**Kick-off: vacuum suction cup for sheet-part handling**

Our customer presses and trims small panels for a large carmaker and faces price talks every year. Its transfer arms wear out suction cups, and it wants a cheaper source. We will supply 20,000 a year. Our cost, with tools spread over three years, may be at most €2.20 each.

**What the cup must do**
- Hold 39.5 N at rest at -0.7 bar on dry, smooth sheet. The customer plans lifts with a factor of at least two. Some panels carry press oil.
- Take up 9.5 mm of height difference under vacuum alone, and recover when vented.
- Land on faces up to 12° out of square, and seal on panels curved to a 30 mm radius.
- Work at 10 to 45 °C. Panels go on to painting, so no silicone.

**Room and mass**
- At most 40 mm across and 20 mm high below the connector's shoulder.
- At most 6 g, since the arms are fast and carry many cups.

**Connector**

It stays on the arm and is not ours to change. Below its flat, 18 mm shoulder come:
- a pilot, 8.0 mm in diameter and 1.8 mm long;
- a 6.9 mm stem;
- an 8.0 mm head, from 5.5 to 7.0 mm below the shoulder.

A 5 mm air bore runs through it, and the cup must not throttle that bore. Operators change cups by hand, without tools.

**Our means**

We have machining, sheet-metal work, plastics and rubber moulding, finishing and assembly in house, and regular suppliers for castings, springs, seals and standard parts.

Please come back with a layout, materials, processes and an honest list of what still needs testing.

## Design

## What the numbers ask for

At -0.7 bar (0.07 N/mm²), 39.5 N needs 39.5 / 0.07 = 564 mm², a circle of 26.8 mm. That is the least possible: a loaded rim peels before the ideal force is reached. The cup must also shorten by nearly half its permitted height, tilt, and spring back, within 6 g.

## Where the 9.5 mm comes from

| Layout | Result at the brief's limits |
|---|---|
| Flat cup on a sprung plunger | A 6.9 mm rod guided over 1.5 diameters takes 10.4 + 9.5 = 19.9 mm before there is any cup. It also adds metal and assembly. |
| Bellows, 2.5 folds | Easy stroke, but one more fold adds 2 × 4.2 mm, which makes 26.4 mm. Too high. |
| Bellows, 1.5 folds | 18 mm high; the wall is guide, hinge and spring in one. Chosen. |

The height follows from the connector. Its head ends 7.0 mm below the shoulder. A 5 mm bore needs a gap of a quarter of its diameter, 1.25 mm, to breathe freely. So the neck's foot sits 8.3 mm below the top. Adding the 9.5 mm stroke and 0.2 mm overtravel gives 18.0 mm. The foot is then the end stop: it lands on the work before a push can crush the walls.

## How large a lip

A 35 mm lip with its seal starting at 32.6 mm has an ideal force of 835 mm² × 0.07 = 58 N, so 39.5 N uses 68% of it. A 30 mm lip with the same rim would seal at 27.6 mm and give 42 N, almost no reserve for peeling.

## One hardness or two

Handbook moduli are about 5.5 MPa for polyurethane of 70 Shore A and 1.15 MPa for 30 Shore A, a ratio near five. On a 30 mm radius, the edge of a 35 mm lip must follow a sag of 30 - √(30² - 17.5²) = 5.6 mm.

- All firm: the lip needs about five times the force to follow that curve.
- All soft: the bellows has a fifth of its return force.
- Firm bellows with a loose soft lip: one more leak path and a fitting step.
- Firm bellows with a soft lip cast on: each zone does its own job. Chosen.

Silicone would be soft enough, but the paint shop rules it out.

## Folding without crushing

The upper cone slopes at 30° with a 1.5 mm wall. The outer fold carries a bead 1.8 mm thick and 30.4 mm across, a hoop that keeps the fold round. The lower cone starts at about 0.9 mm at the waist and thickens toward the fold, so bending gathers near the waist.

The stroke budget is tight:
- The fold drops 5.1 mm to the bumps on the lip.
- The lip going flat gives about 1.1 mm at that radius.
- The upper cone can give the 2.9 mm that it falls.
- The bumps can squash by up to 0.55 mm.

Together that is 9.65 mm, so the foot lands at 9.7 mm only with a slight squeeze of the walls. The folded waist also needs somewhere to go, so the upper wall turns up at 55° into a pocket round the neck's foot. At the waist bore's radius this gives 1.2 mm more headroom than a straight cone.

Vacuum is the only drive. Over the bellows' mean inner diameter of 21.3 mm it pulls 356 mm² × 0.07 = 25 N. Closing the cup should take up to about 15 N, an estimate still to be tested. The return force is the wall's own elasticity.

In tension, the thinnest section is the hinge beside the pocket: 0.86 mm at a mean radius of 9.3 mm, or 50 mm². The wall slopes at 55° there, so the load gives at most 39.5 / (50 × sin 55°) = 1.0 MPa; the vacuum inside the bellows carries part of it. Repeated bending there matters more than this pull.

## Holding two rubbers together

A plain butt joint at the waist would have about 92 mm², or 0.43 MPa at full load. Instead the firm wall tapers in a 25° scarf and runs on as a short collar under the lip's root. The bond grows to about 370 mm², or 0.11 MPa on average. The collar is also a hoop against the load drawing the soft lip inward. Outside it, 4.7 to 5 mm of lip is soft right through.

## Keeping the vacuum where it works

The underside is hollow, about 1 mm deep, behind a flat sealing land 0.8 mm wide. The rim therefore stays pressed on the work when the lip lies flat. The collar then lies flat too and would seal off the hollow. Eight sunk air ways, 0.3 mm deep, run from the waist's bore under the collar and across the heel. Raised ribs would do the same but could lift the seal.

Eight bumps on the lip's back stop the fold from clinging to it. Four notches in the neck's foot total 21.4 mm², against 19.6 mm² for the 5 mm bore.

## Gripping the connector

The 6.5 mm throat stretches 6% over the 6.9 mm stem and seals without an O-ring. Behind it, a 10.4 mm recess takes the 8 mm head. A 1.3 mm chamfer at the throat's foot lets the head snap past without dragging the edge along. The 18.4 mm top ring covers the connector's shoulder. No metal insert is needed, which saves mass and a piece.

## Two pours in one hot mould

| Piece | Material | Process | What it asks of the shape |
|---|---|---|---|
| Bellows | Two-part polyurethane rubber, 70 Shore A | Dosed into a hot mould and pressed shut | Side splits for the groove; partings at the bead's crest and the collar's widest place; draft on neck, foot and recess |
| Lip | Two-part polyurethane rubber, 30 Shore A | Poured onto the gelled bellows, cured with it, then tumbled | Parting 0.4 mm up the rim, clear of the sealing land |

Two-shot injection is the rival. Its polyurethane grades do not go down to 30 Shore A, and 20,000 a year is thin cover for a two-shot tool. With casting, both pours share one cavity and core; only the splits and closing plates change.

The bellows chamber is 25.2 mm across behind a 17.4 mm bore, so the waist stretches 45% as the cup is blown off the core. That happens once, after curing.

## From mould to arm

1. Pour and press the bellows; let it gel.
2. Change splits and closing plate, leaving the bellows on its core so that the air ways stay in line.
3. Pour the lip and cure both together.
4. Blow the cup off, tumble off the frozen flash, and inspect the joint.
5. The operator pushes the cup onto the connector; wetting the stem helps.

There are no bought parts, cables or hoses. A worn cup is replaced whole.

## Check against the brief

| Target | Verdict |
|---|---|
| 39.5 N at -0.7 bar | To be tested; the ideal force is 58 N |
| 9.5 mm stroke and recovery | To be tested; the stop allows 9.7 mm |
| 12° on landing | To be tested; the relaxed cup keeps 2.1 mm between bead and bumps, but a folded one has no room to tilt |
| 30 mm radius | To be tested; the firm collar must follow too, by 30 - √(30² - 12.5²) = 2.7 mm, and be made narrower or thinner if it holds the rim off |
| 10 to 45 °C | To be tested, above all recovery at 10 °C |
| No silicone | Met by both materials; mould release must comply too |
| 40 mm across | Met: 35 mm free, about 36.4 mm if the lip spreads flat |
| 20 mm high | Met: 18.0 mm |
| 6 g | Met: 5.1 g |
| 5 mm bore not throttled | Met from the chamber up at the 9.5 mm stroke: π × 5 × 1.5 = 23.6 mm² under the head. Not shown at the stop: 20.4 mm² with the foot just touching the work, a margin that 0.05 mm of moulding error uses up, and a hard push narrows this. If it throttles there, the foot must be lengthened and the cup with it. To be tested for leakage at the rim, the only air left to draw once the lip lies flat: the eight air ways total only about 2.2 mm², which equals a gap of 2.2 / (π × 32.6) = 0.02 mm all round the seal. They would throttle a greater leak, so the leak must be measured on curved panels too |
| Fits connector, changed by hand | To be tested, as is the pull-off force, also on a wet stem: 39.5 N on the head's ledge of π/4 × (8.0² - 6.9²) = 12.9 mm² is 3.1 MPa. If the neck slips off, it needs a tighter throat or firmer rubber |
| €2.20 | Not costed; served by casting, the shared cavity and core, and no insert. The cure time must be settled first: it sets how many moulds 20,000 a year needs, to be spread over 60,000 cups |

Weak spots that stay open:
- **Stroke:** the budget has almost no slack. If the cup falls short of 9.5 mm, the bellows must grow into the 2 mm of height left.
- **Fatigue:** the hinge beside the pocket and the edge of the bond need a cycle test before release, since a tear there drops the panel. If the hinge fails, it must be made longer to spread the bend, not thicker, which would strain it more; if the bond fails, its scarf must be made longer.
- **Fitting:** seating may take a hard push by hand, above all on a dry stem; the force is still to be measured. If it is too much for a hand, the throat must be eased as far as the pull-off force allows.

One more rules out a use for now, since a dropped panel can injure someone:
- **Oil:** holding force on oily sheet may fall short of 39.5 N and needs its own test. No cup is released for oily panels before that, and they may then load each cup with at most half the force measured.

design.py (build123d, millimetres) builds the pieces and their assembly, and ends with product, the parts list, where each made piece names the folder of its shop programs. Its other words: bodies: what moves as one, the first standing still; joins: how the copies of a body hold; joints: a tree, each at 0 in the pose drawn; order: each copy with the way it comes from, and how far; show: about six seconds of the product at work; stands: false if it is held, hung or bolted down; mounted: what a wall, door or bench holds; flexes: a piece that bends as the hinge; part_of: the larger machine; in_place: wound, tied or threaded where it sits; carries: the load of its use; yearly: how many are made in a year; spec: the ratings, loads, sizes and flows of such a product; turn: leaves its place by turning; tools: tool points with their payload.

FILE: design.py
"""Bellows suction cup, 35 mm, 1.5 folds: a firm polyurethane bellows with a soft sealing lip cast onto it."""
from math import cos, radians, sin, tan

from build123d import *


# The cup as a whole; z = 0 is the plane in which the lip touches the work
HEIGHT = 18.0
STROKE = 9.5
TILT = 12  # degrees each way
GRAMS = 5.1
RATED_BAR = -0.7
HOLDING_FORCE = 39.5  # N at the rated vacuum
PASSAGE_D = 5.0  # the clear bore that the air needs
BELLOWS_SHORE_A = 70
LIP_SHORE_A = 30

NECK_D = 18.4
NECK_DRAFT = 1
NECK_BLEND_R = 2.0
EDGE_BREAK = 0.1
MOUTH_D = 8.3
MOUTH_DEPTH = 2.0
LEDGE_R = 0.2
THROAT_D = 6.5  # grips and seals on the stem
THROAT_EDGE_R = 0.3
THROAT_END = 6.0  # below the top
THROAT_RELIEF = 1.3  # chamfer at its foot, so that a dry stem's head doesn't drag the edge along but snaps past it
RECESS_D = 10.4  # the stem's head catches in here, behind the throat
RECESS_DRAFT = 2
RECESS_R = 0.5
BOSS_D = 14.0  # the neck's foot, which shields the stem's head and sinks into the waist
BOSS_DRAFT = 5
OVERTRAVEL = 0.2  # this far past the stroke the foot lands on the work, so that a push can't crush the walls
VENTS = 4  # notches in the foot; together they exceed the clear bore
VENT_WIDTH = 3.2
VENT_DEPTH = 1.7

# Bellows
UPPER_SLOPE = 30
FOLD_D = 30.4
FOLD_Z = 9.5
BEAD_R = 0.9
WAIST_D = 21.5
WAIST_Z = 5.3
WAIST_R = 1.1
LOWER_SLOPE = 40
LOWER_WALL = 0.9  # above the waist
LOWER_INNER_SLOPE = 50  # the lower cone thickens toward the fold
UPPER_WALL = 1.5
FOLD_INNER_R = 0.8
POCKET_D = 20.3  # here the upper wall turns up into a pocket round the neck's foot: room for the folded waist
POCKET_SLOPE = 55
POCKET_BLEND_R = 2.0
POCKET_R = 0.5
WAIST_BORE_D = 17.4
WAIST_INNER_R = 1.2

# Scarf between the two materials: the firm waist runs on without a step and ends in a short collar under the lip's root.
# The collar gives the bond its face, and is the hoop that keeps the load from drawing the soft lip inward.
SCARF_ANGLE = 25  # between the bond and the waist's outside
SCARF_R = 0.8
COVER = 0.8  # soft layer on the collar's back
COLLAR_D = 25.0
COLLAR_EDGE_R = 0.5
COLLAR_ROOT_R = 0.6

# Lip: soft right through from the collar outward. Its underside is hollow behind the rim,
# so that the rim stays pressed on the work when the lip lies flat.
LIP_D = 35.0
LIP_SLOPE = 26
LIP_TOP_R = 0.9
LIP_FOOT_R = 0.4
LIP_UNDER_SLOPE = 22
HEEL_D = 27.4  # where the underside levels off into the hollow
HEEL_Z = 1.1
HEEL_R = 1.5
HOLLOW_D = 31.4
HOLLOW_Z = 1.0
HOLLOW_R = 0.8
SEAL_D = 32.2  # inner edge of the flat sealing land
SEAL_R = 0.3
AIRWAY_CIRCLE_D = 27.8  # sunk air ways lead the vacuum under collar and heel to the hollow, one under each bump
AIRWAY_LENGTH = 2.2
AIRWAY_WIDTH = 0.8
AIRWAY_DEPTH = 0.3  # from the waist's bore to the heel
AIRWAY_DRAFT = 30
BUMPS = 8  # evenly spaced
BUMP_CIRCLE_D = 28.5
BUMP_D = 1.6
BUMP_HEIGHT = 0.55


def step(point, angle, length):
    """The (r, z) that lies `length` from a point, `angle` degrees above the outward radius."""
    return point[0] + length * cos(radians(angle)), point[1] + length * sin(radians(angle))


def meet(a, angle_a, b, angle_b):
    """The corner of two lines, each given by a point and an angle."""
    across = (b[0] - a[0]) * sin(radians(angle_b)) - (b[1] - a[1]) * cos(radians(angle_b))
    return step(a, angle_a, across / sin(radians(angle_b - angle_a)))


def round_off(section, radius, *corners):
    """Fillets the given corners of the sketch that is being drawn."""
    fillet([section.vertices().sort_by_distance(corner)[0] for corner in corners], radius)


# Places that follow from the sizes, as (r, z)
SEAM = (WAIST_D / 2, WAIST_Z)
WAIST_CENTRE = (WAIST_D / 2 + WAIST_R, WAIST_Z)
WAIST_TOP = step(WAIST_CENTRE, 90 + LOWER_SLOPE, WAIST_R)
WAIST_FOOT = step(WAIST_CENTRE, -90 - LIP_SLOPE, WAIST_R)
HEEL = (HEEL_D / 2, HEEL_Z)
COLLAR_EDGE = meet(HEEL, -LIP_UNDER_SLOPE, (COLLAR_D / 2, 0), 90)
COLLAR_BACK = step(WAIST_FOOT, -90 - LIP_SLOPE, COVER)
COLLAR_TOP = meet(COLLAR_BACK, -LIP_SLOPE, COLLAR_EDGE, 90 - LIP_UNDER_SLOPE)
SCARF_FOOT = meet(COLLAR_BACK, -LIP_SLOPE, SEAM, 90 - SCARF_ANGLE)
COLLAR_CREST_Z = meet(step(COLLAR_BACK, -90 - LIP_SLOPE, COLLAR_EDGE_R), -LIP_SLOPE,
                      step(COLLAR_EDGE, 180 - LIP_UNDER_SLOPE, COLLAR_EDGE_R), 90 - LIP_UNDER_SLOPE)[1]  # its widest place
BOND = [SEAM, SCARF_FOOT, COLLAR_TOP, COLLAR_EDGE]
BUMP_SEAT = meet(WAIST_FOOT, -LIP_SLOPE, (BUMP_CIRCLE_D / 2, 0), 90)
FOLD_TRAVEL = FOLD_Z - BEAD_R - BUMP_SEAT[1] - BUMP_HEIGHT  # from the bead down to the bumps


def airway_run():
    """The room of one air way from the heel up the sloping underside, over the bond and out into the waist's bore."""
    inward = step((0, 0), 180 - LIP_UNDER_SLOPE, 1)
    with BuildPart() as run:
        with BuildSketch(Plane.YZ.offset(HEEL_D / 2)):
            with Locations((0, HEEL_Z)):
                Trapezoid(AIRWAY_WIDTH + 4 * AIRWAY_DEPTH * tan(radians(AIRWAY_DRAFT)), 2 * AIRWAY_DEPTH, 90 - AIRWAY_DRAFT)
        extrude(amount=(HEEL_D - WAIST_BORE_D) / 2 + WAIST_INNER_R, dir=(inward[0], 0, inward[1]))
    return run.part


def make_bellows():
    # Outside, from the top ring down to the waist
    top_edge = (NECK_D / 2, HEIGHT)
    crease = (FOLD_D / 2 - BEAD_R, FOLD_Z + BEAD_R)
    neck_foot = meet(top_edge, NECK_DRAFT - 90, crease, -UPPER_SLOPE)
    bead_foot = (FOLD_D / 2 - BEAD_R, FOLD_Z - BEAD_R)
    under_bead = meet(WAIST_TOP, LOWER_SLOPE, bead_foot, 0)

    # Inside, from the collar up to the neck's foot
    collar_root = meet(HEEL, -LIP_UNDER_SLOPE, (WAIST_BORE_D / 2, 0), 90)
    lower_inside = step(WAIST_TOP, 90 + LOWER_SLOPE, LOWER_WALL)
    upper_inside = step(crease, -90 - UPPER_SLOPE, UPPER_WALL)
    waist_inside = meet(lower_inside, LOWER_INNER_SLOPE, collar_root, 90)
    fold_inside = meet(lower_inside, LOWER_INNER_SLOPE, upper_inside, -UPPER_SLOPE)
    pocket_edge = meet(upper_inside, -UPPER_SLOPE, (POCKET_D / 2, 0), 90)
    boss_edge = (BOSS_D / 2, STROKE + OVERTRAVEL)
    boss_root = meet(pocket_edge, -POCKET_SLOPE, boss_edge, 90 - BOSS_DRAFT)

    # Bore in three stages: recess, throat and mouth
    recess_corner = (RECESS_D / 2, HEIGHT - THROAT_END)
    recess_edge = meet(recess_corner, RECESS_DRAFT - 90, boss_edge, 0)
    relief_edge = (THROAT_D / 2 + THROAT_RELIEF, HEIGHT - THROAT_END)
    throat_foot = (THROAT_D / 2, HEIGHT - THROAT_END + THROAT_RELIEF)
    throat_edge = (THROAT_D / 2, HEIGHT - MOUTH_DEPTH)
    ledge_corner = (MOUTH_D / 2, HEIGHT - MOUTH_DEPTH)
    mouth_edge = (MOUTH_D / 2, HEIGHT)

    with BuildPart() as bellows:
        with BuildSketch(Plane.XZ) as section:
            with BuildLine():
                Polyline(top_edge, neck_foot, crease)
                ThreePointArc(crease, (FOLD_D / 2, FOLD_Z), bead_foot)
                Polyline(bead_foot, under_bead, WAIST_TOP)
                RadiusArc(WAIST_TOP, SEAM, -WAIST_R)
                Polyline(*BOND, collar_root, waist_inside, fold_inside, pocket_edge, boss_root, boss_edge, recess_edge,
                         recess_corner, relief_edge, throat_foot, throat_edge, ledge_corner, mouth_edge, top_edge)
            make_face()
            round_off(section, NECK_BLEND_R, neck_foot)
            round_off(section, SCARF_R, SCARF_FOOT)
            round_off(section, COLLAR_EDGE_R, COLLAR_TOP)
            round_off(section, COLLAR_ROOT_R, collar_root)
            round_off(section, WAIST_INNER_R, waist_inside)
            round_off(section, FOLD_INNER_R, fold_inside)
            round_off(section, POCKET_BLEND_R, pocket_edge)
            round_off(section, POCKET_R, boss_root)
            round_off(section, RECESS_R, boss_edge, recess_edge, recess_corner)
            round_off(section, THROAT_EDGE_R, throat_edge)
            round_off(section, LEDGE_R, ledge_corner)
        revolve(axis=Axis.Z)
        chamfer(bellows.faces().sort_by(Axis.Z)[-1].edges(), EDGE_BREAK)

        # Air notches across the neck's foot
        with BuildSketch(Plane.XY.offset(boss_edge[1])):
            with PolarLocations((RECESS_D + BOSS_D) / 4, VENTS):
                Rectangle((BOSS_D - RECESS_D) / 2 + 2 * RECESS_R, VENT_WIDTH)
        extrude(amount=VENT_DEPTH, taper=RECESS_DRAFT, mode=Mode.SUBTRACT)

        # Air ways under the collar, which lies flat on the work and would else seal there
        with PolarLocations(0, BUMPS):
            add(airway_run(), mode=Mode.SUBTRACT)
    return bellows.part


def make_lip():
    hollow = (HOLLOW_D / 2, HOLLOW_Z)
    seal_edge = (SEAL_D / 2, 0)
    rim_foot = (LIP_D / 2, 0)
    rim_top = meet(WAIST_FOOT, -LIP_SLOPE, rim_foot, 90)
    bump_r = (BUMP_D ** 2 / 4 + BUMP_HEIGHT ** 2) / (2 * BUMP_HEIGHT)
    bump_centre = step(BUMP_SEAT, 90 - LIP_SLOPE, BUMP_HEIGHT - bump_r)

    with BuildPart() as lip:
        # Back, sealing rim, hollow underside, and the scarf that runs up to the waist
        with BuildSketch(Plane.XZ) as section:
            with BuildLine():
                RadiusArc(SEAM, WAIST_FOOT, -WAIST_R)
                Polyline(WAIST_FOOT, rim_top, rim_foot, seal_edge, hollow, HEEL, *reversed(BOND))
            make_face()
            round_off(section, LIP_TOP_R, rim_top)
            round_off(section, LIP_FOOT_R, rim_foot)
            round_off(section, SEAL_R, seal_edge)
            round_off(section, HOLLOW_R, hollow)
            round_off(section, HEEL_R, HEEL)
            round_off(section, COLLAR_EDGE_R, COLLAR_TOP)
            round_off(section, SCARF_R, SCARF_FOOT)
        revolve(axis=Axis.Z)

        # Air ways across the heel, and on from there to those of the collar
        with BuildSketch(Plane.XY.offset(HEEL_Z + AIRWAY_DEPTH)):
            with PolarLocations(AIRWAY_CIRCLE_D / 2, BUMPS):
                SlotOverall(AIRWAY_LENGTH, AIRWAY_WIDTH)
        extrude(amount=2 * AIRWAY_DEPTH, dir=(0, 0, -1), taper=-AIRWAY_DRAFT, mode=Mode.SUBTRACT)
        with PolarLocations(0, BUMPS):
            add(airway_run(), mode=Mode.SUBTRACT)

        # Bumps on the back keep the fold from clinging to the lip: spherical caps, square to the slope
        with PolarLocations(bump_centre[0], BUMPS):
            with Locations(Location((0, 0, bump_centre[1]), (0, LIP_SLOPE, 0))):
                Sphere(bump_r, arc_size1=0, align=(Align.CENTER, Align.CENTER, Align.MIN))
    return lip.part


if __name__ == "__main__":
    assembly = Compound(children=[
        Location((0, 0, 0)) * make_bellows(),  # Bellows-1
        Location((0, 0, 0)) * make_lip(),  # Lip-1
    ])

product = {
    "name": "Bellows suction cup, 35 mm, two-hardness polyurethane",
    "yearly": 20000,
    "pieces": {
        # Two-part polyurethane rubber of 70 Shore A, dosed into a hot mould and cured there under the press
        "Bellows": {"folder": "bellows", "material": "rubber", "finish": "#1e8cdc plastic"},
        # The same of 30 Shore A, softer than any injection grade; it cures together with the bellows
        "Lip": {"folder": "lip", "material": "rubber", "finish": "#8ccdf0 plastic"},
    },
    "bodies": {"lip": ["Lip-1"], "neck": ["Bellows-1"]},
    "joins": [["Lip-1", "Bellows-1", "overmould"]],
    "joints": [{"name": "bellows", "type": "turn-slide", "on": "lip", "moves": "neck", "flexes": "Bellows-1",
                "at": [0, 0, WAIST_Z], "axis": [0, 0, -1], "about": [0, 1, 0],
                "range": {"slide": [0, STROKE], "turn": [-TILT, TILT]}}],
    # The lip is never fitted: it is poured onto the bellows while that is still on its core
    "order": [{"put": ["Bellows-1"]}, {"put": ["Lip-1"], "in_place": "poured"}],
    "show": [{"move": {"bellows.turn": TILT}, "seconds": 0.8},
             {"move": {"bellows.turn": -TILT}, "seconds": 1.2},
             {"move": {"bellows.turn": 0}, "seconds": 0.8},
             {"move": {"bellows.slide": FOLD_TRAVEL}, "seconds": 1.2},
             {"move": {"bellows.slide": FOLD_TRAVEL}, "seconds": 1},
             {"move": {"bellows.slide": 0}, "seconds": 1}],
    # No drives, cables or boards: the handling machine's vacuum is the only supply.
    "tools": [{"on": "Lip-1", "at": [0, 0, 0], "payload_kg": round(HOLDING_FORCE / 9.81, 1)}],
    "carries": [{"on": ["Lip-1"], "newtons": HOLDING_FORCE}],
    # The neck hangs on a connector of the handling machine, which is another article
    "stands": False,
    "mounted": ["Bellows-1"],
    "part_of": "vacuum gripper",
    "spec": {"size": [LIP_D, LIP_D, HEIGHT], "grams": GRAMS,
             "flows": [{"of": "air", "bar": RATED_BAR, "in": [0, 0, 1], "out": [0, 0, HEIGHT - 1], "bore": PASSAGE_D}]},
}
